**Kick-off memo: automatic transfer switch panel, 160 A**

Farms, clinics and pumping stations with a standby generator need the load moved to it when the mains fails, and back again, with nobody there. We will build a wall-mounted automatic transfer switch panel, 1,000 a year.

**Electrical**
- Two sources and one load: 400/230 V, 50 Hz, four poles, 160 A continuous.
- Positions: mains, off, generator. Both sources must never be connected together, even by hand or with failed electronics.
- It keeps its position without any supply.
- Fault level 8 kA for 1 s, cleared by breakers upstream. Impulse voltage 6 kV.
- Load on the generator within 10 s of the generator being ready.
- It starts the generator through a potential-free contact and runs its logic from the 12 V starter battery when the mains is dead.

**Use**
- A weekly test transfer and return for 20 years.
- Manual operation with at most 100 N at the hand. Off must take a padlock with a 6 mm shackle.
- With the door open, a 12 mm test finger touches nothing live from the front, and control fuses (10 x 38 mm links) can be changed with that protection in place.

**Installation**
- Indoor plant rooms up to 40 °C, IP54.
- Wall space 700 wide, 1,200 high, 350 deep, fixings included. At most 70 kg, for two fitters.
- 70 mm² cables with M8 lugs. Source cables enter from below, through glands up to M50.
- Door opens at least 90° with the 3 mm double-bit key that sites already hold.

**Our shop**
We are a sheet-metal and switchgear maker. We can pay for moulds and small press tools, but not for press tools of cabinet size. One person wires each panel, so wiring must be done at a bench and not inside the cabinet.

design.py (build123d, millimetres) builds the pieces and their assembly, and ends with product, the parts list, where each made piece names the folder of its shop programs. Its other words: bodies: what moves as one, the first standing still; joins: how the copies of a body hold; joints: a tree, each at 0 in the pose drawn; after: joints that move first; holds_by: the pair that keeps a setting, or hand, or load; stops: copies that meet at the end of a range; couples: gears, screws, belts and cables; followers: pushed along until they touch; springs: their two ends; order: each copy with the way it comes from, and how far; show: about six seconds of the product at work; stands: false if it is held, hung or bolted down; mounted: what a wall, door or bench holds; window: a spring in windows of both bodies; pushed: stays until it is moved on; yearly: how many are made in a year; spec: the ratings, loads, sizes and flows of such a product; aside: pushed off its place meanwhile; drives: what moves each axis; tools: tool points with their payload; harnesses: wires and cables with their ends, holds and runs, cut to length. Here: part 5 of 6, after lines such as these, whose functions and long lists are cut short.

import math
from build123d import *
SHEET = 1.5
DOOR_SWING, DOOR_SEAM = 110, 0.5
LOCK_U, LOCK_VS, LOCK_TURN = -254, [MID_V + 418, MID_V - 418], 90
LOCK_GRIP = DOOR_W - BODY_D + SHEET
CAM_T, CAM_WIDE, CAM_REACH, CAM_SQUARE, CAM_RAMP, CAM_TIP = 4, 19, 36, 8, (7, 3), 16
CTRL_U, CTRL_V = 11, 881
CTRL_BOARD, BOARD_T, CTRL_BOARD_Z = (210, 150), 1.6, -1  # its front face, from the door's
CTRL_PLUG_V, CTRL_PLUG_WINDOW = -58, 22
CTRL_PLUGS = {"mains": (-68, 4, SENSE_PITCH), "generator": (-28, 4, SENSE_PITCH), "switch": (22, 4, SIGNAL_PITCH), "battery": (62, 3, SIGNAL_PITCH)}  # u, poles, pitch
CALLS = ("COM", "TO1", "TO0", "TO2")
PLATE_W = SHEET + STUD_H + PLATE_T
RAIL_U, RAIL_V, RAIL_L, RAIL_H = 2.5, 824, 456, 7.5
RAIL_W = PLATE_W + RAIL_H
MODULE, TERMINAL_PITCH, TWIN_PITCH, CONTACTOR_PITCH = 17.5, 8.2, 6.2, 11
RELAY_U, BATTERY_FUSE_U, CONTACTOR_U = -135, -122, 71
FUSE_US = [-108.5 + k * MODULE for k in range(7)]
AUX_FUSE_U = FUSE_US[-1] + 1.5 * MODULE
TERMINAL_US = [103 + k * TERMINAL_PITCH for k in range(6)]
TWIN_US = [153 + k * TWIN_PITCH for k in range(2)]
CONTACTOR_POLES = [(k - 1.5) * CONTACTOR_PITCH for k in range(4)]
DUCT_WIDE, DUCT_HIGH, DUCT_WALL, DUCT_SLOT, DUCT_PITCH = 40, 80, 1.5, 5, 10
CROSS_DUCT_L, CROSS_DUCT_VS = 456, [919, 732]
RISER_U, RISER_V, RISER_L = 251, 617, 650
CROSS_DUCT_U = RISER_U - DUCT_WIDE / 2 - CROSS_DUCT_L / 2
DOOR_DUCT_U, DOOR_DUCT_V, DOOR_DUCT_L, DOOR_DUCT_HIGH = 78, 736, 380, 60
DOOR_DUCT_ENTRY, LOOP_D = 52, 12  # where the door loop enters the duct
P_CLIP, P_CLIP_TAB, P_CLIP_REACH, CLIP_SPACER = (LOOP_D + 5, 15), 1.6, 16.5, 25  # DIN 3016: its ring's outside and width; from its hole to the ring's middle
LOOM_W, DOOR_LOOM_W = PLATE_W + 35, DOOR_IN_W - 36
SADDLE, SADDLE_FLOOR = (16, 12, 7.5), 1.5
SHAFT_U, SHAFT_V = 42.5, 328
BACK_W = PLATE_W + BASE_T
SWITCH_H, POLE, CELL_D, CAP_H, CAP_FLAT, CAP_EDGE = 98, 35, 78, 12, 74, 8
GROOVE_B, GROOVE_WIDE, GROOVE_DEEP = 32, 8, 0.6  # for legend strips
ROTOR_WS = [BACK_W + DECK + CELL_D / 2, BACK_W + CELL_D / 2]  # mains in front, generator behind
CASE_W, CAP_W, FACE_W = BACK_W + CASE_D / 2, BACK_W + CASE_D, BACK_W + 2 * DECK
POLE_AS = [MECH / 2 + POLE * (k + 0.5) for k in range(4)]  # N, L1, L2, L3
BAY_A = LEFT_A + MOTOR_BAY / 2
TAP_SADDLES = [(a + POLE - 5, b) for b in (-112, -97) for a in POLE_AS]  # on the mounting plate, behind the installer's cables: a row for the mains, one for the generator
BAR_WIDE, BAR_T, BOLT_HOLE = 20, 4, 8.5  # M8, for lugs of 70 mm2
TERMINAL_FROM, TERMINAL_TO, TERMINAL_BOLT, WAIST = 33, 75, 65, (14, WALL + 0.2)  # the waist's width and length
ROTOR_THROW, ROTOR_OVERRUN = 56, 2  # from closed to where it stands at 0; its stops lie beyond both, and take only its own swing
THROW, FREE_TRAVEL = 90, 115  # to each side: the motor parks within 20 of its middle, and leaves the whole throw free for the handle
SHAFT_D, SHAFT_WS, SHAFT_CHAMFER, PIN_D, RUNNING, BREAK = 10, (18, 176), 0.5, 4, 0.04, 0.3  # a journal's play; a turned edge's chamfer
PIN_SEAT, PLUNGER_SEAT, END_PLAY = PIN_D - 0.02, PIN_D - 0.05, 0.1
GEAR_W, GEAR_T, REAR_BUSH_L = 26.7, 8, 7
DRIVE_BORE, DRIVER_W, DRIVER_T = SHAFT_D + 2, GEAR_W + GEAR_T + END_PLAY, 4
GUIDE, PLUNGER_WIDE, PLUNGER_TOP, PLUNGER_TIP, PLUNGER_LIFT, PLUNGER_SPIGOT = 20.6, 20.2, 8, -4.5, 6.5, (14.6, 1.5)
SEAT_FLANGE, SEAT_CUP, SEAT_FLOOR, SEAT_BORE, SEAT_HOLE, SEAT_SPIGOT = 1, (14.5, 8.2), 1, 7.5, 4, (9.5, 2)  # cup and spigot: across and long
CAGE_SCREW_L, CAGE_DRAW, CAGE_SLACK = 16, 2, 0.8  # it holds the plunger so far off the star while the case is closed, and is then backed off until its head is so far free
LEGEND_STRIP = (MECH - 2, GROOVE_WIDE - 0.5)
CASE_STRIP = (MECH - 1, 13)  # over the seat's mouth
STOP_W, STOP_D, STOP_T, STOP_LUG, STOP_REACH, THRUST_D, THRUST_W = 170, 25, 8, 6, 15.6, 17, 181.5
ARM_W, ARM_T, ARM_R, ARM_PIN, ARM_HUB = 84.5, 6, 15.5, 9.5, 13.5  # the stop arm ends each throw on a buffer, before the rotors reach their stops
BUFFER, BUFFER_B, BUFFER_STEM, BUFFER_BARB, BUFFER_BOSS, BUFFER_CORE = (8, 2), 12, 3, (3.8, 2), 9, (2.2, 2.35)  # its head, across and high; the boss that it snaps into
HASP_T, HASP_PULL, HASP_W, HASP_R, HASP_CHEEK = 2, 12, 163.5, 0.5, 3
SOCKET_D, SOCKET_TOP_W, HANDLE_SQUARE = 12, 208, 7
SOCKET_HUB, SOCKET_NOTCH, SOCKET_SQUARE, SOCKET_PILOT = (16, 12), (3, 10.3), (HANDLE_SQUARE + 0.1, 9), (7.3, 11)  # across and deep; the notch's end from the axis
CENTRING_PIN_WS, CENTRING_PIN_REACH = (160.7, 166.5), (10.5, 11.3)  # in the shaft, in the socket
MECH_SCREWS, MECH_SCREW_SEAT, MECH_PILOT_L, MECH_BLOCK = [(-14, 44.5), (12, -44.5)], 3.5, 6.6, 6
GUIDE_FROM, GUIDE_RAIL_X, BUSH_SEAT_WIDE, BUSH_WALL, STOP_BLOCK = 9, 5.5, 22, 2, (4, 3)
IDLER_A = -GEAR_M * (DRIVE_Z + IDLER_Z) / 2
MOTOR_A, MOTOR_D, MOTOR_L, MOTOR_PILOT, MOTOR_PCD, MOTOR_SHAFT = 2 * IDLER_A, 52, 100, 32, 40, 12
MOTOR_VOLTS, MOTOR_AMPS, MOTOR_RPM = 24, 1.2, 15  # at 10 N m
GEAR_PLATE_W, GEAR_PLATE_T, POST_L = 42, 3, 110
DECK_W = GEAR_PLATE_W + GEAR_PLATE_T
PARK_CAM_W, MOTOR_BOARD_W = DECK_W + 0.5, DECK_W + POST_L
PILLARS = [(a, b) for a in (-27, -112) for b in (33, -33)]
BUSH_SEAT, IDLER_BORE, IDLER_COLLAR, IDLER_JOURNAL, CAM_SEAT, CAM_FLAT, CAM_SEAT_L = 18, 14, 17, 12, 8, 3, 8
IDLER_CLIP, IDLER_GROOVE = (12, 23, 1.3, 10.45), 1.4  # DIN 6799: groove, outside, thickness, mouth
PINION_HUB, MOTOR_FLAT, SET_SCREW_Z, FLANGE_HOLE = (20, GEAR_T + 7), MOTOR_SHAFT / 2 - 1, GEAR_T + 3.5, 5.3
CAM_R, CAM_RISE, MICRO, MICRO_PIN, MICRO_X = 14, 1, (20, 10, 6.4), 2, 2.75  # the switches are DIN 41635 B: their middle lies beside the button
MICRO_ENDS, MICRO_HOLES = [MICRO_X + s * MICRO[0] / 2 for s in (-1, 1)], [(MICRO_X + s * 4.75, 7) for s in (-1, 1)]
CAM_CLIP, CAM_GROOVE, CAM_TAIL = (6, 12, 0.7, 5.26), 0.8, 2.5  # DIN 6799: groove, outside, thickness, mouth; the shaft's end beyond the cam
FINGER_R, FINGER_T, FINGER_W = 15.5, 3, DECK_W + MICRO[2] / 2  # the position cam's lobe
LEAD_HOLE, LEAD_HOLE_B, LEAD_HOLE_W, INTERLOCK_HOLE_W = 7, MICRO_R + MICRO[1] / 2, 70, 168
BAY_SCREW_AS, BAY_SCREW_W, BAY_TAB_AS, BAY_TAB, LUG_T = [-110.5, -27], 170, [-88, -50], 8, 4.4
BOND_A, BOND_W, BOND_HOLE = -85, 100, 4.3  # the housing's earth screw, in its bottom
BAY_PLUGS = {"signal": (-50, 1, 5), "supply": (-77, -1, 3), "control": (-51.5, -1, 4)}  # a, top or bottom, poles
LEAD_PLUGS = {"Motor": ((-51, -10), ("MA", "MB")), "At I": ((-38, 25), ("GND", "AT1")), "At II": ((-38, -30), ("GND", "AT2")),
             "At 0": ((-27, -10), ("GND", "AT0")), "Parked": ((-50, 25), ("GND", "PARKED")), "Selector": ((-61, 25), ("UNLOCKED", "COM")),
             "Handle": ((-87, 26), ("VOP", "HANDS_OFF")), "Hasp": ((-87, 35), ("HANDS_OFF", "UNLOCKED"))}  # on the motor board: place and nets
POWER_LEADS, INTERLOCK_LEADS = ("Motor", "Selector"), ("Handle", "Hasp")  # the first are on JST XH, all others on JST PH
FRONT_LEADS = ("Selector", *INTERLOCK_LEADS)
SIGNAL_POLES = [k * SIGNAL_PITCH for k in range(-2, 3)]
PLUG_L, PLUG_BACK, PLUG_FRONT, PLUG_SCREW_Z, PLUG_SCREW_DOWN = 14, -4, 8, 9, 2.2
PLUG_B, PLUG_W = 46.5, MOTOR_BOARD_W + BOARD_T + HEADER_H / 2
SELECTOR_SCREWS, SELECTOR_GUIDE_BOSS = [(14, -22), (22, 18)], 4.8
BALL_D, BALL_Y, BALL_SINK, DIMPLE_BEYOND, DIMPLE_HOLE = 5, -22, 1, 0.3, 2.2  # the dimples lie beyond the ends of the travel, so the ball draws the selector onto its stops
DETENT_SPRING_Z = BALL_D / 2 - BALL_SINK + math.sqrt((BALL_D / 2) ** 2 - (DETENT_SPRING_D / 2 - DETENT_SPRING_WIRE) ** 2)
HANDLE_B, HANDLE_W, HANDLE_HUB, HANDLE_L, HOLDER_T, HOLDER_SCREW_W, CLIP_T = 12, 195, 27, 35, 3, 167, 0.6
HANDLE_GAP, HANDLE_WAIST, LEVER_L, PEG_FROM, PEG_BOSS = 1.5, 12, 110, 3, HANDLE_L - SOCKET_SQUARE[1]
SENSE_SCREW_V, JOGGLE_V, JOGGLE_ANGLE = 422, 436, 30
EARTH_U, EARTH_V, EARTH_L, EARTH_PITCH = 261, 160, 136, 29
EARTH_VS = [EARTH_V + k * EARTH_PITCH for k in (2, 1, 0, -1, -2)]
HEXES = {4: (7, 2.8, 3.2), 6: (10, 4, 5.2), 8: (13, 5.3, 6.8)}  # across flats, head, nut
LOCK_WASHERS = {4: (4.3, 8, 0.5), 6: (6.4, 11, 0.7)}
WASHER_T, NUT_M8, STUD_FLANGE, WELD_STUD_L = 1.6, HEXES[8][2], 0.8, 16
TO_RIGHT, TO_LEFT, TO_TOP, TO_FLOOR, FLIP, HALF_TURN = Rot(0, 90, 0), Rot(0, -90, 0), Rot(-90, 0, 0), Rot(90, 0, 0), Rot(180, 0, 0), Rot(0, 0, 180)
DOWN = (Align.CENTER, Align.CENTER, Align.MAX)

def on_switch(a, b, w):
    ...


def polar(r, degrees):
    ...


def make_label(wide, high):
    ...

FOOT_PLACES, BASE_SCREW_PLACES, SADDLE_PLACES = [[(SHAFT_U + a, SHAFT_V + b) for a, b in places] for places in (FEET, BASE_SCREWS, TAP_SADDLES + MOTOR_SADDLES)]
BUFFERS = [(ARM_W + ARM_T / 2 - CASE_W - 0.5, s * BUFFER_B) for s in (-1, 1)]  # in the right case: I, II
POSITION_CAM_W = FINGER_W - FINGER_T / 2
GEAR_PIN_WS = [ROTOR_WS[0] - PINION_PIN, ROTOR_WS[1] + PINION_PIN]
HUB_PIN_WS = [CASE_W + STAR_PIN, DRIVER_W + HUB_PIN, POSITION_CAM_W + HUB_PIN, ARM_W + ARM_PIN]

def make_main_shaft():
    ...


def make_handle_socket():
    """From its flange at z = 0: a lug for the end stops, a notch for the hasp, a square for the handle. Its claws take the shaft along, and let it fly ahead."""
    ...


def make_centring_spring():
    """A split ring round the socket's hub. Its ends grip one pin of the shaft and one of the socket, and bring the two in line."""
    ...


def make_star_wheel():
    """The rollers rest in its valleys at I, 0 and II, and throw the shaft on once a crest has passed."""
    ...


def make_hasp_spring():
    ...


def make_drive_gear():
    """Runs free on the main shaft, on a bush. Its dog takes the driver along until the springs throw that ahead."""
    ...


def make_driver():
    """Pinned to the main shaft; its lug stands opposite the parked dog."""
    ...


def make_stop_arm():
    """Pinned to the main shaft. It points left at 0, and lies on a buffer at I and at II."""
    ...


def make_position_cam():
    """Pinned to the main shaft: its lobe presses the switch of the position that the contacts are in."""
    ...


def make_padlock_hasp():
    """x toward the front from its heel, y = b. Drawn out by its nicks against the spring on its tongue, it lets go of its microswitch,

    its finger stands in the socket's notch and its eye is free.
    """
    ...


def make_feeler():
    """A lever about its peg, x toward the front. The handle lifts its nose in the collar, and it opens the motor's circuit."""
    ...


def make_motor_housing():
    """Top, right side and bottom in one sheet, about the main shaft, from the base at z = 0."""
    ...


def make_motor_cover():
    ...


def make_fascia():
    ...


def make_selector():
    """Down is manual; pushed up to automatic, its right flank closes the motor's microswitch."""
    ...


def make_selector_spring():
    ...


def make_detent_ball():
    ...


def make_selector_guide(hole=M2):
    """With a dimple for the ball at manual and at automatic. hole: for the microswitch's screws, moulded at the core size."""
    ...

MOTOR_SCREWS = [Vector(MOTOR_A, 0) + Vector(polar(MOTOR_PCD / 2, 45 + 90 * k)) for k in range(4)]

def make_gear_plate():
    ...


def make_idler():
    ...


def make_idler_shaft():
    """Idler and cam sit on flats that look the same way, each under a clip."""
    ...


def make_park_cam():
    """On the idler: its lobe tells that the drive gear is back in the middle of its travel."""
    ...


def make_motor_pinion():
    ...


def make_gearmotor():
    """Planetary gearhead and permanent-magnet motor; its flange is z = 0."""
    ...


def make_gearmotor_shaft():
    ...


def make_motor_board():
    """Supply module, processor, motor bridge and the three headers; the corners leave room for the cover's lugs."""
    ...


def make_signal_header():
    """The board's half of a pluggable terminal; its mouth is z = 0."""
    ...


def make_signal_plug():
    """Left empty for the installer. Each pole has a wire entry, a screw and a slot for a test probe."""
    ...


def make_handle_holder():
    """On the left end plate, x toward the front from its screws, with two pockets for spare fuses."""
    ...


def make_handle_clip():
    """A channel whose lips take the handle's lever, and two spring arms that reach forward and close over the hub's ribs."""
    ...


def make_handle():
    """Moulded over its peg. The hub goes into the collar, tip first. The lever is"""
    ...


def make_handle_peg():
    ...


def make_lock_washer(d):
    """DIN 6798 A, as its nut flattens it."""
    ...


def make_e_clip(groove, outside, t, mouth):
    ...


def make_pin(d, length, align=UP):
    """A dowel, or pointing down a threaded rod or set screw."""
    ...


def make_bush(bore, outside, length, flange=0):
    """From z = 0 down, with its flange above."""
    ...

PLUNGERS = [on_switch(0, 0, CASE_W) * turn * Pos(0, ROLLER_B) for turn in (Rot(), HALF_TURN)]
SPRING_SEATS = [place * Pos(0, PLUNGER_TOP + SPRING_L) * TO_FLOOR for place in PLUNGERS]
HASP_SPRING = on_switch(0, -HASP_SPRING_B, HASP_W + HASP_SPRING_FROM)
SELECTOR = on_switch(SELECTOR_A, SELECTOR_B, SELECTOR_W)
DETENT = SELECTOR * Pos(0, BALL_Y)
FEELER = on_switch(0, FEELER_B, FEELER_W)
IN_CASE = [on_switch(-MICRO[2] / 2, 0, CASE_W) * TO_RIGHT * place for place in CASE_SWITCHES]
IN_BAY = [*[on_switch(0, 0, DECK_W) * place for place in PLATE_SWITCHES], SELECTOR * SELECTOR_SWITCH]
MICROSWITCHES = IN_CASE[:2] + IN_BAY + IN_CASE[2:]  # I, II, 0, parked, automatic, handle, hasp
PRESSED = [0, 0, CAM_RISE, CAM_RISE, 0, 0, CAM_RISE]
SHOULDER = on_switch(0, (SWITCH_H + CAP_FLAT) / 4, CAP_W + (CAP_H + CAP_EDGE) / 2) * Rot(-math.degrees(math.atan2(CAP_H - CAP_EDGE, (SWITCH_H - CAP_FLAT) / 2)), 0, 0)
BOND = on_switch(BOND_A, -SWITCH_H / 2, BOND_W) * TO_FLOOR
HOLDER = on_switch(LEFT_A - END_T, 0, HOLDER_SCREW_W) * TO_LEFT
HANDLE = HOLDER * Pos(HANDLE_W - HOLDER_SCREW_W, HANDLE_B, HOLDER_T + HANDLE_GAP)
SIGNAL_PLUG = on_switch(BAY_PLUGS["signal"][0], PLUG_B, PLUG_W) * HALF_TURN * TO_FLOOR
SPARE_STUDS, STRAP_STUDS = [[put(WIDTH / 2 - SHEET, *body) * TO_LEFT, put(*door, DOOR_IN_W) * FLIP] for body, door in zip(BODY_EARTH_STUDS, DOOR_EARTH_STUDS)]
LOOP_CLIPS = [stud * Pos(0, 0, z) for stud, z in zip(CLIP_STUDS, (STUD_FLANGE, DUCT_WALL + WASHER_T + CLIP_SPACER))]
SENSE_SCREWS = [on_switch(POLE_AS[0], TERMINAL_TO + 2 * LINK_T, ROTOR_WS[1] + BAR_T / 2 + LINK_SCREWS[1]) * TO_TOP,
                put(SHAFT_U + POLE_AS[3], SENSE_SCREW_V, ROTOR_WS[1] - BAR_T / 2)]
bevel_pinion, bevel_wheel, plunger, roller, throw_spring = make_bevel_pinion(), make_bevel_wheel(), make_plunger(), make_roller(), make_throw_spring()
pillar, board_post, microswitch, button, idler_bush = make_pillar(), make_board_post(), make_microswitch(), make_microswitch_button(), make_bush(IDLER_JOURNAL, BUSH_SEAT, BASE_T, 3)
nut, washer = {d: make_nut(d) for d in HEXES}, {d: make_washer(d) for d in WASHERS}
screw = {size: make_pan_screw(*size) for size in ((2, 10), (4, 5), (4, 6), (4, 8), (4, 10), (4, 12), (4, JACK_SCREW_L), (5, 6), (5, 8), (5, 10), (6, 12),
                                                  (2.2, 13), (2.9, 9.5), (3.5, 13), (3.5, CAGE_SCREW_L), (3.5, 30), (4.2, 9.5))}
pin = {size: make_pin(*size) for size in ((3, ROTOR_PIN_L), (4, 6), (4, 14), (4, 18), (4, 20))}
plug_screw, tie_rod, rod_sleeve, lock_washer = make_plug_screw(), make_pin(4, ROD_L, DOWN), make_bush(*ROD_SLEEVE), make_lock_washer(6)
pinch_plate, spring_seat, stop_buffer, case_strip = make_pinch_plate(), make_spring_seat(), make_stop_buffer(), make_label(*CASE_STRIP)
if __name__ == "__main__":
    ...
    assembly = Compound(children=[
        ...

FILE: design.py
        on_switch(0, GROOVE_B, FACE_W - GROOVE_DEEP) * make_label(*LEGEND_STRIP),  # Name strip-1
        SHOULDER * Pos(5.5, 0) * make_label(22, 12),  # Serial label-1
        *[on_switch(a, b, CAP_W + MECH_SCREW_SEAT) * screw[2.9, 9.5] for a, b in MECH_SCREWS],  # Cover screw
        on_switch(0, 0, SHAFT_WS[0]) * make_main_shaft(),  # Main shaft-1
        on_switch(0, 0, STOP_W) * make_handle_socket(),  # Handle socket-1
        on_switch(0, CENTRING_PIN_REACH[0], CENTRING_PIN_WS[0]) * TO_FLOOR * pin[4, 18],  # Claw pin-1
        on_switch(0, CENTRING_PIN_REACH[1], CENTRING_PIN_WS[1]) * TO_FLOOR * pin[4, 6],  # Socket pin-1
        on_switch(0, 0, STOP_W - SOCKET_HUB[1]) * make_centring_spring(),  # Centring spring-1
        on_switch(0, 0, CASE_W) * make_star_wheel(),  # Star wheel-1
        on_switch(0, 0, ARM_W) * make_stop_arm(),  # Stop arm-1
        *[on_switch(STOP_LUG / 2 + BUFFER[1], -y, CASE_W + x) * TO_LEFT * stop_buffer for x, y in BUFFERS],  # Stop buffer
        *[on_switch(0, 0, w) * turn * bevel_pinion for w, turn in zip(ROTOR_WS, (FLIP, Rot()))],  # Bevel pinion
        *[on_switch(0, 0, w) * TO_LEFT * Rot(0, 0, turn - ROTOR_THROW) * FLIP * bevel_wheel for w, turn in zip(ROTOR_WS, (180, 0))],  # Bevel wheel
        on_switch(0, 0, GEAR_W) * make_drive_gear(),  # Drive gear-1
        on_switch(0, 0, GEAR_W) * FLIP * make_bush(SHAFT_D, DRIVE_BORE, GEAR_T),  # Gear bush-1
        on_switch(0, 0, DRIVER_W) * make_driver(),  # Driver-1
        on_switch(0, 0, POSITION_CAM_W) * make_position_cam(),  # Position cam-1
        *[on_switch(-9, 0, w) * TO_RIGHT * pin[4, 18] for w in GEAR_PIN_WS],  # Gear pin
        *[on_switch(-7, 0, w) * TO_RIGHT * pin[4, 14] for w in HUB_PIN_WS],  # Hub pin
        on_switch(0, 0, GEAR_W - BUSH_WALL - END_PLAY) * make_bush(SHAFT_D, SHAFT_D + 2 * BUSH_WALL, REAR_BUSH_L, BUSH_WALL),  # Rear bush-1
        on_switch(0, 0, THRUST_W + BUSH_WALL + END_PLAY) * FLIP * make_bush(SOCKET_D, SOCKET_D + 2 * BUSH_WALL, 4, BUSH_WALL),  # Front bush-1
        *[place * plunger for place in PLUNGERS],  # Plunger
        *[place * roller for place in PLUNGERS],  # Roller
        *[place * Pos(0, 0, -10) * pin[4, 20] for place in PLUNGERS],  # Roller pin
        *[place * Pos(0, PLUNGER_TOP) * TO_TOP * throw_spring for place in PLUNGERS],  # Throw spring
        *[place * spring_seat for place in SPRING_SEATS],  # Spring seat
        *[place * Pos(0, 0, SEAT_CUP[1] - SEAT_FLOOR - CAGE_SLACK) * FLIP * screw[3.5, CAGE_SCREW_L] for place in SPRING_SEATS],  # Cage screw
        *[on_switch(0, s * SWITCH_H / 2, CASE_W) * turn * case_strip for s, turn in ((1, TO_TOP), (-1, TO_FLOOR))],  # Case strip
        on_switch(0, 0, HASP_W) * TO_LEFT * make_padlock_hasp(),  # Padlock hasp-1
        HASP_SPRING * make_hasp_spring(),  # Hasp spring-1
        FEELER * TO_LEFT * make_feeler(),  # Feeler-1

        on_switch(0, 0, BACK_W) * make_motor_housing(),  # Motor housing-1
        BOND * Pos(0, 0, -SHEET) * FLIP * screw[4, 12],  # Bonding screw-1
        BOND * make_lock_washer(4),  # Bonding washer-1
        *[BOND * Pos(0, 0, LOCK_WASHERS[4][2] + k * HEXES[4][2]) * nut[4] for k in (0, 1)],  # Bonding nut
        on_switch(BAY_A, 0, CAP_W) * make_motor_cover(),  # Motor cover-1
        on_switch(BAY_A, 0, FACE_W) * make_fascia(),  # Fascia-1
        *[on_switch(a, s * SWITCH_H / 2, BAY_SCREW_W) * turn * screw[2.9, 9.5] for s, turn in ((1, TO_TOP), (-1, TO_FLOOR)) for a in BAY_SCREW_AS],  # Housing screw
        SELECTOR * make_selector(),  # Selector-1
        DETENT * Pos(0, 0, DETENT_SPRING_Z) * make_selector_spring(),  # Selector spring-1
        DETENT * Pos(0, 0, BALL_D / 2 - BALL_SINK) * make_detent_ball(),  # Detent ball-1
        SELECTOR * make_selector_guide(),  # Selector guide-1
        *[SELECTOR * Pos(x, y, -2) * FLIP * screw[2.9, 9.5] for x, y in SELECTOR_SCREWS],  # Guide screw
        *[on_switch(a, b, BACK_W) * pillar for a, b in PILLARS],  # Pillar
        on_switch(0, 0, GEAR_PLATE_W) * make_gear_plate(),  # Gear plate-1
        *[on_switch(IDLER_A, 0, w) * turn * idler_bush for w, turn in ((BACK_W, Rot()), (GEAR_PLATE_W, FLIP))],  # Idler bush
        on_switch(IDLER_A, 0, BACK_W) * make_idler_shaft(),  # Idler shaft-1
        on_switch(IDLER_A, 0, GEAR_W) * make_idler(),  # Idler-1
        on_switch(IDLER_A, 0, GEAR_W + GEAR_T) * make_e_clip(*IDLER_CLIP),  # Idler clip-1
        on_switch(IDLER_A, 0, PARK_CAM_W) * make_park_cam(),  # Park cam-1
        on_switch(IDLER_A, 0, PARK_CAM_W + CAM_SEAT_L) * Rot(0, 0, -90) * make_e_clip(*CAM_CLIP),  # Cam clip-1
        on_switch(MOTOR_A, 0, DECK_W) * make_gearmotor(),  # Gearmotor-1
        on_switch(MOTOR_A, 0, DECK_W) * make_gearmotor_shaft(),  # Gearmotor shaft-1
        on_switch(MOTOR_A, 0, GEAR_W) * make_motor_pinion(),  # Motor pinion-1
        on_switch(MOTOR_A + PINION_HUB[0] / 2, 0, GEAR_W + SET_SCREW_Z) * TO_RIGHT * make_pin(4, 5, DOWN),  # Set screw-1
        *[on_switch(place.X, place.Y, GEAR_PLATE_W) * FLIP * screw[5, 10] for place in MOTOR_SCREWS],  # Flange screw
        *[place * microswitch for place in MICROSWITCHES],  # Microswitch
        *[place * Pos(0, pressed) * button for place, pressed in zip(MICROSWITCHES, PRESSED)],  # Microswitch button
        *[place * Pos(x, y, MICRO[2]) * screw[2.2, 13] for place in IN_CASE for x, y in MICRO_HOLES],  # Switch screw
        *[place * Pos(x, y, MICRO[2]) * screw[2, 10] for place in IN_BAY for x, y in MICRO_HOLES],  # M2 screw
        *[on_switch(a, b, DECK_W) * board_post for a, b in PILLARS],  # Board post
        on_switch(0, 0, MOTOR_BOARD_W) * make_motor_board(),  # Motor board-1
        *[on_switch(a, b, MOTOR_BOARD_W + BOARD_T) * screw[4, 8] for a, b in PILLARS],  # Board screw
        SIGNAL_PLUG * make_signal_header(),  # Signal header-1
        SIGNAL_PLUG * make_signal_plug(),  # Signal plug-1
        *[SIGNAL_PLUG * Pos(x, PLUG_FRONT - PLUG_SCREW_DOWN, PLUG_SCREW_Z) * TO_TOP * plug_screw for x in SIGNAL_POLES],  # Plug screw
        HOLDER * make_handle_holder(),  # Handle holder-1
        HOLDER * Pos(0, HANDLE_B, HOLDER_T) * make_handle_clip(),  # Handle clip-1
        *[HOLDER * Pos(0, b, z) * screw[2.9, 9.5] for b, z in ((HANDLE_B, HOLDER_T + CLIP_T), (-HANDLE_B, HOLDER_T))],  # Holder screw
        HANDLE * make_handle(),  # Handle-1
        HANDLE * Pos(0, 0, PEG_FROM) * make_handle_peg(),  # Handle peg-1
    ])


# ================================================================ The product

OUT, IN, LEFT, RIGHT, ABOVE, BELOW = [0, 1, 0], [0, -1, 0], [1, 0, 0], [-1, 0, 0], [0, 0, 1], [0, 0, -1]  # as the fitter sees them


def xyz(u, v, w):
    return [-u, w, v]


def spot(place, x=0, y=0, z=0):
    return [round(k, 3) for k in (place * Pos(x, y, z)).position]


def some(name, *numbers):
    return [f"{name}-{k}" for k in numbers]


def every(name, count):
    return some(name, *range(1, count + 1))


def pairs(first, second, how):
    """Joins each of the first copies to its like among the second, or all of them to one."""
    return [[a, b, how] for a, b in zip(first, [second] * len(first) if isinstance(second, str) else second)]


def step(copies, way=None, travel=40):
    return {"put": [copies] if isinstance(copies, str) else copies, **({"from": way, "travel": travel} if way else {})}


def led(copy, *moves):
    """A step with several straight moves, from the copy's place outward."""
    return {"put": [copy], "path": [xyz(*move) for move in moves]}


def microswitch_step(k, way):
    return step([f"Microswitch-{k}", f"Microswitch button-{k}"], way)


def bolt_steps(numbers):
    return [step(some("Terminal bolt", *numbers), IN, 27), step(some("Conical washer", *numbers), OUT, 24), step(some("Terminal nut", *numbers), OUT, 24)]


def made(material, finish, *names, **more):
    return {name: {"folder": name.lower().replace(" ", "_"), "material": material, "finish": finish, **more} for name in names}


def bought(what, *names, **more):
    return {name: {"bought": what, **more} for name in names}


def unit(what, material, finish, grams, *names, **more):
    return bought(what, *names, material=material, finish=finish, grams=grams, **more)


def thread(male, d, pitch, start, end, x=0, y=0):
    return {"male": male, "d": d, "pitch": pitch, "from": [x, y, start], "to": [x, y, end]}


def pole_steps(k):
    upper, lower = 2 * k - 1, 2 * k
    return [
        *[{"group": f"contact {n}", "steps": [step(f"Terminal-{n}"), step(CONTACTS[n - 1], way, 15)]} for n, way in ((upper, BELOW), (lower, ABOVE))],
        {"group": f"rotor {k}", "steps": [step(f"Rotor-{k}"), *[step(some(name, upper, lower), ALONG_KNIFE, 60) for name in ("Moving contact", "Pinch plate", "Contact spring")],
                                          step(f"Rotor pin-{k}", RIGHT, 30)]},
        {"group": f"pole {k}", "steps": [step(f"Pole shell-{lower}"), step([f"@contact {upper}", f"@contact {lower}"], LEFT, 15), step(f"@rotor {k}", LEFT, 30),
                                         {"put": some("Arc plate", *range(6 * k - 5, 6 * k + 1)), "from": LEFT, "travel": 40},
                                         step(f"Pole shell-{upper}", LEFT, 30), step(f"@cover {k}", OUT, 15)]},
    ]


PAINT, ZINC, GALVANISED, DARK, WHITE = "#c9c8c2 paint", "zinc steel", "galvanised steel DX51D", "#55575a plastic", "#e8e6df plastic"
DUCT_GREY, GREEN, ORANGE, NYLON = "#979e9e plastic", "#3f9a63 plastic", "#ee8432 plastic", "PA6-GF30 V0"
LOCK = "quarter-turn lock 18 mm, 3 mm double-bit, with O-ring"
GEARMOTOR = f"planetary gear motor {MOTOR_D} mm, {MOTOR_VOLTS} V DC 29 W, {MOTOR_RPM} rpm, 10 N m"
MICROSWITCH = "subminiature microswitch 250 V 5 A"
FUSE_HOLDER, TWIN_FUSE_HOLDER = "fuse holder 10x38 690 V with 2 A gG link", "two-pole fuse holder 10x38 690 V with 16 A gG links"
CONTACTOR = "contactor 2 NO + 2 NC, 400 V 25 A, coil 230 V 2 W"
TERMINAL, TWIN_TERMINAL = "push-in terminal block 6 mm2 800 V", "double-deck terminal block 4 mm2 500 V"
SIGNAL_TERMINAL = "pluggable terminal 5.08, 5 poles, 320 V"
RELAY = "relay 12 V DC 0.65 W, two changeover 8 A 250 V, on DIN socket"
DUCT, DOOR_DUCT = "slotted wiring duct 40 x 80 with lid", "slotted wiring duct 40 x 60 with lid"
ALONG_KNIFE = [0, *polar(1, 90 - ROTOR_THROW)]
SHAFT_AT, REACH, ROTOR_RANGE = xyz(SHAFT_U, SHAFT_V, CASE_W), THROW + FREE_TRAVEL, [-ROTOR_OVERRUN, ROTOR_THROW + ROTOR_OVERRUN]
RAIL_DEVICES = ["Relay socket-1", "Battery fuse-1", *every("Fuse holder", 7), "Twin fuse holder-1", "Contactor-1", *every("Terminal block", 6), *every("Twin terminal", 2)]
RAIL_MARKERS = ["Contactor marker-1", *every("Terminal marker", 10)]
UNLOCKED = {"upper lock": LOCK_TURN, "lower lock": LOCK_TURN}
OPENED = {**UNLOCKED, "door": DOOR_SWING}
BUTTONS = ["at I", "at II", "at 0", "parked", "automatic", "handle", "hasp"]
CONTACTS = [*every("Neutral contact", 2), *every("Fixed contact", 6), *some("Neutral contact", 3, 4), *every("Fixed contact", 12)[6:]]  # by terminal
DOOR_PINS, DOOR_STUDS = ["Hinge pin-1", "Middle hinge pin-1", "Hinge pin-2"], some("Weld stud", 5, 6, 8, 10, 12)
SOURCE_BOLTS, LOAD_BOLTS = range(9, 17), [*range(1, 9), 17, 18, 19]
DECKS, PINIONS = {"mains rotor": (1, 2, 3, 4), "generator rotor": (5, 6, 7, 8)}, ["mains pinion", "generator pinion"]

FERRULE_L, LUG_L, SLEEVE_L = 5, 11, 10
CONTROL_WIRE, HEAVY_WIRE = ("1 mm2", 2), ("4 mm2", 16)  # with the amps of their fuses
TAP_WIRE, HEAVY_TAP_WIRE = ("2.5 mm2 PTFE", 2), ("4 mm2 PTFE", 16)  # ahead of the fuses: short-circuit-proof, sleeved from lug to clamp and under 3 m, as IEC 61439-1 asks
TAP_LANES = {"mains": LOOM_W + 16, "gen": LOOM_W - 14, "load": LOOM_W + 30}  # each set has a sleeve of its own, and its own depth in the ducts, clear of the others and of the loom
UNDER_V, SADDLE_LOOM_W = SHAFT_V - SWITCH_H / 2, PLATE_W + SADDLE[2] + 5
BREAKOUT_US = {"upper": [-110, -55, 0, 50, 105, 170], "lower": [-110, 0, 105]}
UPPER, LOWER = CROSS_DUCT_VS
TAP_U, TAP_V = RISER_U - 12, LOWER - 13  # they keep to the inside of the corner
LOOM, TAPS = {"ends": {}, "holds": {}, "runs": []}, {source: {"ends": {}, "holds": {}, "runs": []} for source in TAP_LANES}
CODING = {"supply": "coding profile on pole 2 of the plug, keys in poles 1 and 3 of the header",  # wherever a plug is offered to the other header, a profile meets a key
          "control": "coding profiles on poles 1 and 4 of the plug, keys in poles 2 and 3 of the header"}


def hold(name, place, along, loom=LOOM, **how):
    loom["holds"][name] = {"at": xyz(*place), "along": along, **how}


def run(start, finish, *points, length=None, loom=LOOM, **how):
    loom["runs"].append({"via": [start, CUT[finish] if length is None else length, *[xyz(*point) for point in points], finish], **how})


def end(name, on, by, at, out, loom=LOOM, **more):
    loom["ends"][name] = {"on": on, "by": by, "at": at, "out": out, **more}


def duct_slot(u):
    return CROSS_DUCT_U + DUCT_PITCH * round((u - CROSS_DUCT_U) / DUCT_PITCH)


def rail_end(name, on, u, v, z, front=False, loom=LOOM):
    """A ferrule in the clamp of a device on the rail, with a marker sleeve behind it."""
    s, w, off = 1 if v > 0 else -1, RAIL_W + z, FERRULE_L + SLEEVE_L
    end(name, on, "ferrule", xyz(u, RAIL_V + v, w), OUT if front else [0, 0, s], loom)
    hold(f"{name} marker", (u, RAIL_V + v, w + off) if front else (u, RAIL_V + v + s * off, w), IN if front else [0, 0, -s], loom)
    run(f"{name} marker", name, length=SLEEVE_L, loom=loom, cover="white shrink")


def rail_wire(name, on, u, v, z, front=False, heavy=False):
    """From the next breakout in the duct above or below, through the nearest slot, to a device on the rail. A heavy wire takes a wider bend."""
    side, s, duct_v = ("upper", 1, UPPER) if v > 0 else ("lower", -1, LOWER)
    slot, w = duct_slot(u), RAIL_W + z
    breakout = next(k for k, at in enumerate(BREAKOUT_US[side]) if at > slot + (20 if heavy else 5))
    lane = PLATE_W + DUCT_HIGH - 14 if front else w
    run(f"{side} {breakout}", f"{name} marker", (slot, duct_v + s * (4 if heavy else -8), lane), (slot, duct_v - s * 21, lane),
        *[(u, RAIL_V + v + 14, w + FERRULE_L + SLEEVE_L + 13)] * front, length=CUT[name], dressed=True)
    rail_end(name, on, u, v, z, front)


def tap_run(source, start, finish, *points, colour="black", **more):
    run(start, finish, *points, loom=TAPS[source], dressed=True, cover=f"{colour} sleeve", **more)


def tap_trunk(source, start, way, *breakouts):
    """From start along way, up the riser and along the lower duct. breakouts: the clamps that each serves, as (name, device, u, v, z, colour of the sleeve)."""
    loom, w = TAPS[source], TAP_LANES[source]
    way = [*way, (TAP_U, TAP_V - 60, w), (TAP_U + 2, TAP_V - 10, w), (TAP_U - 2, TAP_V + 2, w), (TAP_U - 16, TAP_V + 3, w), (TAP_U - 50, TAP_V, w)]
    for k, clamps in enumerate(breakouts):
        hold(f"{source} duct {k}", (duct_slot(clamps[-1][2]) + 2.5 * DUCT_PITCH, TAP_V, w), LEFT, loom)
        tap_run(source, start, f"{source} duct {k}", *way, **{"in": "Cross duct-2" if k else "Riser duct-1"})
        start, way = f"{source} duct {k}", []
        for name, on, u, v, z, colour in clamps:
            tap_run(source, start, f"{name} marker", (duct_slot(u) + 2, LOWER - 2, w), (duct_slot(u), LOWER + 21, (w + 4 * (RAIL_W + z)) / 5), length=CUT[name], colour=colour)
            rail_end(name, on, u, v, z, loom=loom)


def lay_taps():
    wall = RISER_U - DUCT_WIDE / 2
    for deck, (source, w, neutral_u, neutral_z) in enumerate(zip(("mains", "gen"), ROTOR_WS, CONTACTOR_POLES[::-1], (50, 46))):
        last, v = None, SADDLE_PLACES[4 * deck][1]
        for k, pole in enumerate(("N", "L1", "L2", "L3")):  # they go back to the plate between the poles, clear of vents and nuts
            u, n, tie = SHAFT_U + POLE_AS[k], 4 * deck + k, f"{source} under {pole}"
            seam, bolt = u + POLE / 2, f"Terminal bolt-{SOURCE_BOLTS[n]}"
            end(f"{source}_{pole}", bolt, "ring M8", xyz(u, SHAFT_V - TERMINAL_BOLT, w - BAR_T / 2), BELOW, TAPS[source], row=IN, after=bolt)  # each ring goes in with its bolt
            hold(tie, (*SADDLE_PLACES[n], PLATE_W + SADDLE[2] + (3.5 if last else 2)), LEFT, TAPS[source], tie=f"Saddle-{n + 1}")
            rise = [[(seam - 2, v - 1, SADDLE_LOOM_W + 18), (seam, v + 15, w - 32), (u + 3, v + 19, w - 8)], [(seam - 3, v - 3, SADDLE_LOOM_W + 12), (u + 5, v - 1, w - 6)]][deck]
            tap_run(source, tie, f"{source}_{pole}", *rise)
            if last:
                tap_run(source, last, tie)
            last = tie
        way = [[(wall + 2, v + 2, 33), (wall + 14, v + 22, 52), (wall + 10, v + 55, 66)], [(wall, v + 2, 26), (wall + 10, v + 18, 24), (wall + 9, v + 55, 26)]][deck]  # over and under the motor's wires
        tap_trunk(source, last, [*way, (TAP_U, SHAFT_V, TAP_LANES[source])], [(f"K1_{source}", "Contactor-1", CONTACTOR_U + neutral_u, -35, neutral_z, "blue")],
                  [(f"F{k + 1}_in", f"Fuse holder-{k + 1}", FUSE_US[k], -40, 25, "black") for k in range(3 * deck, 3 * deck + 3)])

    loom, w = TAPS["load"], TAP_LANES["load"]
    end("load_N", "Neutral screw-1", "ring M4", spot(SENSE_SCREWS[0]), RIGHT, loom, row=ABOVE)
    end("load_L3", "Long load bar-1", "ring M4", spot(SENSE_SCREWS[1]), RIGHT, loom, row=OUT)
    hold("lugs", (TAP_U + 4, SENSE_SCREW_V + 45, w), BELOW, loom)
    loom["holds"]["load_N marker"] = {"at": spot(SENSE_SCREWS[0], LUG_L + SLEEVE_L, z=3), "along": LEFT}
    tap_run("load", "lugs", "load_N marker", (wall + 12, SENSE_SCREW_V + 5, w), (wall - 8, SENSE_SCREW_V + 5, w + 2), (SHAFT_U + POLE_AS[2], SENSE_SCREW_V - 3, 114), length=CUT["load_N"], colour="blue")
    run("load_N marker", "load_N", length=SLEEVE_L, loom=loom, cover="white shrink")
    tap_run("load", "lugs", "load_L3", (wall + 14, SENSE_SCREW_V - 5, w), (wall - 8, SENSE_SCREW_V - 5, w - 4))
    tap_trunk("load", "lugs", [], [(f"F8{pole}_in", "Twin fuse holder-1", AUX_FUSE_U + s * MODULE / 2, -40, 25, colour) for pole, s, colour in (("L", -1, "black"), ("N", 1, "blue"))])

def lay_loom():
    for side, v, duct in (("upper", UPPER, "Cross duct-1"), ("lower", LOWER, "Cross duct-2")):
        for k, u in enumerate(BREAKOUT_US[side]):
            hold(f"{side} {k}", (u, v, LOOM_W), LEFT)
            if k:
                run(f"{side} {k}", f"{side} {k - 1}", **{"in": duct})
    hold("fork", (RISER_U, LOWER, LOOM_W), ABOVE)
    hold("foot", (RISER_U, RISER_V - RISER_L / 2 + 25, LOOM_W), BELOW)
    run("fork", "upper 5", (RISER_U + 4, UPPER - 60, LOOM_W), (RISER_U + 2, UPPER - 12, LOOM_W), (RISER_U - 16, UPPER + 3, LOOM_W), dressed=True)
    run("fork", "lower 2", (RISER_U - 50, LOWER, LOOM_W), dressed=True)
    run("fork", "foot", **{"in": "Riser duct-1"})

    for k, u in enumerate(FUSE_US, 1):
        rail_wire(f"F{k}_out", f"Fuse holder-{k}", u, 40, 25)
    rail_wire("F7_in", "Fuse holder-7", FUSE_US[-1], -40, 25)
    for pole, u in (("L", AUX_FUSE_U - MODULE / 2), ("N", AUX_FUSE_U + MODULE / 2)):
        rail_wire(f"F8{pole}_out", "Twin fuse holder-1", u, 40, 25, heavy=True)
    rail_wire("F9_in", "Battery fuse-1", BATTERY_FUSE_U, 40, 24)
    rail_wire("F9_out", "Battery fuse-1", BATTERY_FUSE_U, -44, 22)
    for k, (u, z) in enumerate(zip(CONTACTOR_POLES, (48, 48, 50, 46))):  # its clamps are made for two ferrules, and the neutrals share theirs with the taps
        rail_wire(f"K1_{2 * k + 1}", "Contactor-1", CONTACTOR_U + u, 35, 48)
        rail_wire(f"K1_{2 * k + 2}", "Contactor-1", CONTACTOR_U + u, -35, z)
    for name, s in (("A1", -1), ("A2", 1)):
        rail_wire(f"K1_{name}", "Contactor-1", CONTACTOR_U + s * CONTACTOR_PITCH, 40, 22)
        rail_wire(f"K2_{name}", "Relay socket-1", RELAY_U + s * 3.8, -40, 16)
    rail_wire("K2_11", "Relay socket-1", RELAY_U - 3.8, 38, 22)
    rail_wire("K2_14", "Relay socket-1", RELAY_U + 3.8, 28, 41)
    for k in (1, 3, 4, 5, 6):
        rail_wire(f"X{k}", f"Terminal block-{k}", TERMINAL_US[k - 1], 22, 36, front=True, heavy=k > 3)
    for k, u in enumerate(TWIN_US, 1):
        rail_wire(f"X{6 + k}", f"Twin terminal-{k}", u, 20, 52, front=True)

    end("earth", "Earth bolt-1", "ring M8", xyz(EARTH_U, EARTH_VS[0], PLATE_W + NUT_M8 + BAR_T), ABOVE, row=OUT)
    run("foot", "earth", dressed=True)
    last = "foot"
    for k, (u, v) in list(enumerate(SADDLE_PLACES, 1))[len(TAP_SADDLES):]:  # the motor operator's wires have a way of their own
        hold(f"saddle {k}", (u, v, SADDLE_LOOM_W), LEFT, tie=f"Saddle-{k}")
        run(last, f"saddle {k}", *[(RISER_U - 10, v + 35, LOOM_W - 8), (RISER_U - 24, v + 5, SADDLE_LOOM_W + 2)] * (last == "foot"), dressed=True, cover="sleeve")
        last = f"saddle {k}"
    hold("under motor", (SHAFT_U + IDLER_A, UNDER_V - 12, BOND_W - 25), OUT)
    run(last, "under motor", dressed=True, cover="sleeve")
    end("housing", "Bonding screw-1", "ring M4", spot(BOND, z=LOCK_WASHERS[4][2] + HEXES[4][2]), RIGHT, row=BELOW)
    run("under motor", "housing", dressed=True)
    for name, coding in CODING.items():
        u = SHAFT_U + BAY_PLUGS[name][0]
        LOOM["ends"][name] = {"board": "Motor board-1", "ref": f"J{1 + len(LEAD_PLUGS) + list(BAY_PLUGS).index(name)}", "keyed": coding}
        run("under motor", name, (u, UNDER_V - 27, PLUG_W - 35), (u, UNDER_V - 40, PLUG_W - 12), dressed=True)

    for k, (name, along) in enumerate((("wall", OUT), ("door", LEFT))):
        LOOM["holds"][name] = {"by": f"Loop clip-{k + 1}", "at": spot(LOOP_CLIPS[k], y=-P_CLIP_REACH, z=P_CLIP[0] / 2), "along": along, "after": DOOR_PINS[-1]}
    run("fork", "wall", (RISER_U + 25, LOWER + 8, LOOM_W + 12), dressed=True)
    run("wall", "door", (284, 700, 190), (280, 678, 230), (258, 705, DOOR_LOOM_W), cover="braid")
    last = "door"
    for k, (name, (u, _, _)) in reversed(list(enumerate(CTRL_PLUGS.items(), 1))):
        if name != "mains":
            hold(f"door {name}", (CTRL_U + u + 25, DOOR_DUCT_V - 4, DOOR_LOOM_W), LEFT, body="door")
            run(last, f"door {name}", dressed=True)
            last = f"door {name}"
        LOOM["ends"][name] = {"board": "Controller board-1", "ref": f"J{k}", "keyed": "coding pins", "after": DOOR_PINS[-1]}
        run(last, name, (CTRL_U + u + 2, DOOR_DUCT_V + 8, DOOR_LOOM_W), (CTRL_U + u, DOOR_DUCT_V + 24, DOOR_LOOM_W - 5), (CTRL_U + u, CTRL_V + CTRL_PLUG_V - 20, DOOR_LOOM_W - 25), dressed=True)


def chain(net, colour, *pins, size=CONTROL_WIRE):
    return [[net, *[pin if "." in pin else f"{pin}.1" for pin in (a, b)], f"{size[0]} {colour}", *[size[1]] * (net != "PE")] for a, b in zip(pins, pins[1:])]


def leads(name, on, at, out, length, *points, row=OUT):
    """Two wires of a unit in the motor operator. They plug into the face of the motor board that looks at it, with the board or the cover held off."""
    size, amps = ("AWG22", MOTOR_AMPS) if name in POWER_LEADS else ("AWG24", MOTOR_AMPS if name in INTERLOCK_LEADS else 0.01)
    plug = {"board": "Motor board-1", "ref": f"J{1 + list(LEAD_PLUGS).index(name)}", "keyed": "marked housings"}
    return {"name": f"{name} leads", "after": "@motor board" if name in FRONT_LEADS else "@mechanism",
            "ends": {"unit": {"on": on, "by": "lead", "at": at, "out": out, "row": row, "pitch": 2.5}, "board": plug},
            "runs": [{"via": ["unit", length, *[spot(on_switch(*point)) for point in points], "board"], "dressed": True}],
            "wires": [[net, f"unit.{k}", f"board.{k}", f"{size} {colour}", amps] for k, net, colour in zip((1, 2), LEAD_PLUGS[name][1], ("black", "red"))]}


CUT = {  # the free length of the run that leads to each hold or end
    "upper 0": 55, "upper 1": 55, "upper 2": 50, "upper 3": 55, "upper 4": 65, "upper 5": 264, "lower 0": 110, "lower 1": 105, "lower 2": 148, "foot": 415,
    "F1_out": 83, "F2_out": 64, "F3_out": 56, "F4_out": 88, "F5_out": 68, "F6_out": 52, "F7_out": 43, "F7_in": 40, "F8L_out": 75, "F8N_out": 110, "F9_in": 44,
    "F9_out": 38, "K1_1": 92, "K1_2": 89, "K1_3": 83, "K1_4": 80, "K1_5": 76, "K1_6": 74, "K1_7": 67, "K1_8": 63, "K1_A1": 74, "K2_A1": 59, "K1_A2": 56, "K2_A2": 53,
    "K2_11": 62, "K2_14": 66, "X1": 143, "X3": 126, "X4": 135, "X5": 127, "X6": 118, "X7": 112, "X8": 108, "earth": 92,
    "saddle 9": 106, "saddle 10": 83, "saddle 11": 85, "under motor": 65, "housing": 41, "supply": 121, "control": 112,
    "wall": 87, "door": 280, "door battery": 119, "battery": 135, "door switch": 40, "switch": 135, "door generator": 50, "generator": 131, "mains": 167,
    "mains_N": 148, "mains_L1": 146, "mains_L2": 146, "mains_L3": 146, "mains under L1": 35, "mains under L2": 35, "mains under L3": 35,
    "mains duct 0": 666, "mains duct 1": 160, "K1_mains": 71, "F1_in": 97, "F2_in": 79, "F3_in": 70,
    "gen_N": 63, "gen_L1": 62, "gen_L2": 62, "gen_L3": 61, "gen under L1": 35, "gen under L2": 35, "gen under L3": 35,
    "gen duct 0": 648, "gen duct 1": 90, "K1_gen": 83, "F4_in": 104, "F5_in": 84, "F6_in": 68,
    "load_N": 192, "load_L3": 104, "load duct 0": 432, "F8L_in": 95, "F8N_in": 78,
}
lay_loom()
lay_taps()
# Supplies. Mains and generator, 400/230 V 160 A, on the lower terminals; each is sensed through F1 to F3 and F4 to F6 (2 A).
# Motor operator, 230 V 0.2 A: from the live source by contactor K1, through F7 to the supply plug; the controller calls I, 0 or II on the control plug,
# and the operator answers on the same wires, by drawing 5 mA, once it stands there. The controller lives on the mains, through F1, or on the battery.
# Earth: from the bar to the supply plug, the motor housing and X4; by the plate's bare studs to the body, and by the strap to the door.
# Generator auxiliaries, 230 V 16 A: from the load side through F8 to X5 and X6. Battery, 12 V 0.3 A: X1 and X3, through F9 to the controller and start relay K2,
# whose contact closes X7 to X8. Bridges take its plus to X2, for the charger, and its minus to earth at X4.
WIRES = [
    *[wire for k in (1, 2, 3) for net, source, plug, fuse in ((f"M{k}", "mains", "mains", k), (f"G{k}", "gen", "generator", k + 3))
      for wire in chain(net, "black", f"{source}_L{k}", f"F{fuse}_in", size=TAP_WIRE) + chain(f"{net}F", "black", f"F{fuse}_out", f"{plug}.{k}")],
    *chain("M1F", "black", "F1_out", "K1_1", "K1_A1"), *chain("G1F", "black", "F4_out", "K1_3"),
    *chain("MN", "blue", "mains_N", "K1_mains", size=TAP_WIRE), *chain("MN", "blue", "K1_8", "K1_A2", "mains.4"),
    *chain("GN", "blue", "gen_N", "K1_gen", size=TAP_WIRE), *chain("GN", "blue", "K1_6", "generator.4"),
    *chain("L", "black", "K1_4", "K1_2", "F7_in"), *chain("LF", "black", "F7_out", "supply.3"), *chain("N", "blue", "K1_5", "K1_7", "supply.2"),
    *chain("PE", "green-yellow", "housing", "earth", "supply.1"), *chain("PE", "green-yellow", "earth", "X4", size=HEAVY_WIRE),
    *chain("L3", "black", "load_L3", "F8L_in", size=HEAVY_TAP_WIRE), *chain("AUXL", "black", "F8L_out", "X5", size=HEAVY_WIRE),
    *chain("LN", "blue", "load_N", "F8N_in", size=HEAVY_TAP_WIRE), *chain("AUXN", "blue", "F8N_out", "X6", size=HEAVY_WIRE),
    *[wire for k, net in enumerate(CALLS, 1) for wire in chain(net, "black", f"switch.{k}", f"control.{k}")],
    *chain("BAT", "black", "X1", "F9_in"), *chain("+12V", "black", "K2_A1", "F9_out", "battery.1"), *chain("GND", "black", "X3", "battery.2"),
    *chain("START", "black", "battery.3", "K2_A2"), *chain("RUN1", "black", "K2_11", "X7"), *chain("RUN2", "black", "K2_14", "X8"),
]
PANEL_WIRING = [{"name": name, "after": f"Saddle screw-{len(SADDLE_PLACES)}", **loom, "wires": [wire for wire in WIRES if wire[1].split(".")[0] in loom["ends"]]}
                for name, loom in (("Generator taps", TAPS["gen"]), ("Control loom", LOOM), ("Mains taps", TAPS["mains"]), ("Load taps", TAPS["load"]))]
# The motor board makes 24 V and runs the motor toward the called position until the main shaft's cam closes that switch, then back until it is parked.
# The calls and the motor's bridge are fed through three switches in a row: handle out, hasp in, selector at automatic.
OPERATOR_LEADS = [
    leads("Motor", "Gearmotor-1", spot(on_switch(MOTOR_A + MOTOR_D / 2 - 2, 0, DECK_W + MOTOR_L - 15)), RIGHT, 74, (-57, 2, 124), (-57, 2, 108), (-51, -10, 108)),
    *[leads(name, f"Microswitch-{k}", spot(on_switch(0, s * LEAD_HOLE_B, FINGER_W + MICRO[0] / 2 - s * MICRO_X)), OUT, 150 + 2 * s,
            *[(a, s * LEAD_HOLE_B, LEAD_HOLE_W) for a in (-10, -26)], (-37, s * 23, LEAD_HOLE_W + 14), (-72, s * 38, 105), (-38, s * 28, 125), row=ABOVE) for name, k, s in (("At I", 1, 1), ("At II", 2, -1))],
    leads("At 0", "Microswitch-3", spot(MICROSWITCHES[2], MICRO_ENDS[0], MICRO[1] - 3, MICRO[2] / 2), BELOW, 148, (-25, -20, 57), (-27, -11, 68), (-27, -11, 85), (-27, 22, 105), (-27, -10, 125)),
    leads("Parked", "Microswitch-4", spot(MICROSWITCHES[3], -MICRO[0] / 4, MICRO[1], MICRO[2] / 2), ABOVE, 148, (-51, 41, 66), (-40, -5, 98), (-50, 22, 128)),
    leads("Selector", "Microswitch-5", spot(MICROSWITCHES[4], MICRO_ENDS[1], MICRO[1] / 2, MICRO[2] / 2), BELOW, 110, (-88, -4, 189), (-55, -6, 189), (-42, 12, 188), (-58, 23, 184)),
    leads("Handle", "Microswitch-6", spot(MICROSWITCHES[5], MICRO_ENDS[1], MICRO[1] / 2, MICRO[2] / 2), IN, 118, (-4, 27, 150), (-10, 23, 158),
          *[(a, LEAD_HOLE_B, INTERLOCK_HOLE_W) for a in (-15, -26)], (-45, 36, 174), (-76, 30, 179), row=ABOVE),
    leads("Hasp", "Microswitch-7", spot(MICROSWITCHES[6], 0, MICRO[1], MICRO[2] / 2), IN, 165, (-6, -21.5, 140), (-10, -16.5, 152),
          *[(a, -LEAD_HOLE_B, INTERLOCK_HOLE_W) for a in (-15, -26)], (-36, 10, 174), (-48, 40, 178), (-76, 38, 179), row=ABOVE),
]
EARTH_STRAP = {
    "name": "Earth strap",
    "ends": {"body": {"on": "Weld stud-7", "by": "ring M6", "at": spot(STRAP_STUDS[0], z=STUD_FLANGE), "out": ABOVE, "row": LEFT},
             "door": {"on": "Weld stud-8", "by": "ring M6", "at": spot(STRAP_STUDS[1], z=STUD_FLANGE), "out": ABOVE, "row": IN}},
    "runs": [["body", 210, xyz(280, 125, 250), xyz(262, 150, 260), xyz(245, 125, 272), "door"]],
    "wires": [["PE", "body.1", "door.1", "6 mm2 green-yellow flex"]],
}

product = {
    "name": "Automatic transfer switch panel, 160 A",
    "yearly": 1000,
    "pieces": {
        **made("steel DC01", PAINT, "Shell", "Roof", "Floor", "Gland plate", "Door"),
        **made("mild steel S235", PAINT, "Door knuckle"),
        **made("mild steel S235", "steel", "Plate stud"),
        **made("steel C45", ZINC, "Hinge pin", "Middle hinge pin"),
        **made("mild steel S235", ZINC, "Lock cam", "Wall bracket"),
        **made("alloy steel 42CrMo4", ZINC, "Hinge leaf"),
        **made("foam", "black rubber", "Door gasket", "Controller gasket", "Gland gasket"),
        **made(GALVANISED, ZINC, "Mounting plate", "Shield bracket", "Switch base", "Gear plate"),
        **made("steel DC01", "#70767a paint", "Motor housing"),
        **made("steel DC01", ZINC, "Arc plate", "Pinch plate"),
        **made("alloy steel 42CrMo4", "blackened steel", "Padlock hasp"),
        **made("steel DC01", "blackened steel", "Feeler"),
        **made("PC V0", "clear", "Shield", "Pole window", "Display window"),
        **made("PC V0", "#232326 plastic", "Fascia"),
        **made("PC-ABS V0", "black plastic", "Controller bezel", "Controller lid"),
        **made("silicone", "#e6e6e6 plastic", "Key"),
        **made("silicone", "#6f6b2a plastic", "Mode key", folder="key"),
        **made("FR4", "green plastic", "Controller board", "Motor board"),
        **made("copper ETP", "copper", "Short load bar", "Middle load bar", "Long load bar", "Earth bar"),
        **made("copper ETP", "silver", "Load link", "Terminal", "Fixed contact", "Neutral contact", "Moving contact"),
        **made("stainless spring steel 301", "stainless steel", "Contact spring", "Centring spring", "Handle clip", flexible=True),
        **made(NYLON, WHITE, "Pole shell", "Left case", "Right case", "Selector guide"),
        **made(NYLON, DARK, "Pole cover", "End plate", "Mechanism cover", "Motor cover", "Handle holder"),
        **made("PA6-GF30", "black plastic", "Handle"),
        **made(NYLON, "black plastic", "Controller clamp"),
        **made("PC-ABS V0", WHITE, "Selector"),
        **made("BMC", "#4a4643 plastic", "Rotor"),
        **made("acetal (POM)", WHITE, "Position cam", "Park cam", "Plunger"),
        **made("alloy steel 42CrMo4", "steel", "Main shaft"),  # +QT to EN 10083-3
        **made("steel C45", "steel", "Idler shaft", "Stop arm"),
        **made("free-cutting steel 11SMnPb30", ZINC, "Spring seat"),
        **made("steel C45", ZINC, "Handle socket"),
        **made("steel C45", "blackened steel", "Handle peg"),
        **made("case-hardening steel 16MnCr5", "steel", "Star wheel", "Roller", "Bevel pinion", "Bevel wheel", "Drive gear", "Driver"),
        **made("alloy steel 42CrMo4", "steel", "Motor pinion", "Idler"),
        **made("spring steel", "steel", "Throw spring"),
        **made("cold-heading steel C10C", ZINC, "Pillar", set=True),
        **made("spring steel", "steel", "Hasp spring", "Selector spring"),

        **unit(LOCK, "zinc", "chrome", 32, "Lock body", threads=[thread(True, 22, 1.5, -1, -16)]),
        **unit(LOCK, "zinc", "chrome", 14, "Lock insert", threads=[thread(False, 6, 1, 0.2 - LOCK_GRIP - CAM_T, 10 - LOCK_GRIP - CAM_T)]),
        **unit("lock nut M22x1.5", "zinc", ZINC, 9, "Lock nut", threads=[thread(False, 22, 1.5, 0, 5)]),
        **unit(f"weld stud M6x{WELD_STUD_L}, ISO 13918", "mild steel S235", "copper", 3, "Weld stud", threads=[thread(True, 6, 1, 0.5, WELD_STUD_L)]),
        **unit("blanking plug 4.3", "LDPE", WHITE, 0.1, "Blanking plug"),
        **unit("self-adhesive sealing disc 20", "PET", WHITE, 0.1, "Sealing disc"),
        **unit("self-adhesive warning triangle 100", "PVC", "#f2cf1d plastic", 1, "Warning sign"),
        **unit("self-adhesive warning triangle 90", "PVC", "#f2cf1d plastic", 1, "Small warning sign"),
        **unit(f"rubber-lined P-clip {LOOP_D} x {P_CLIP[1]} for M6, DIN 3016", "steel DC01", ZINC, 11, "Loop clip"),
        **unit(f"hexagon spacer M6 x {CLIP_SPACER}, female-female", "free-cutting steel 11SMnPb30", ZINC, 12, "Clip spacer", threads=[thread(False, 6, 1, 0, CLIP_SPACER)]),
        **unit(f"push-in bumper {BUFFER[0]} x {BUFFER[1]}, polyurethane 95 Shore A", "rubber PU", "black rubber", 0.2, "Stop buffer"),
        **unit(f"self-adhesive sealing strip {CASE_STRIP[0]} x {CASE_STRIP[1]}", "PET", "#858682 plastic", 0.1, "Case strip"),
        **unit("screw-on cable tie saddle 16 x 12, for M4", "PA6 V0", WHITE, 1, "Saddle"),
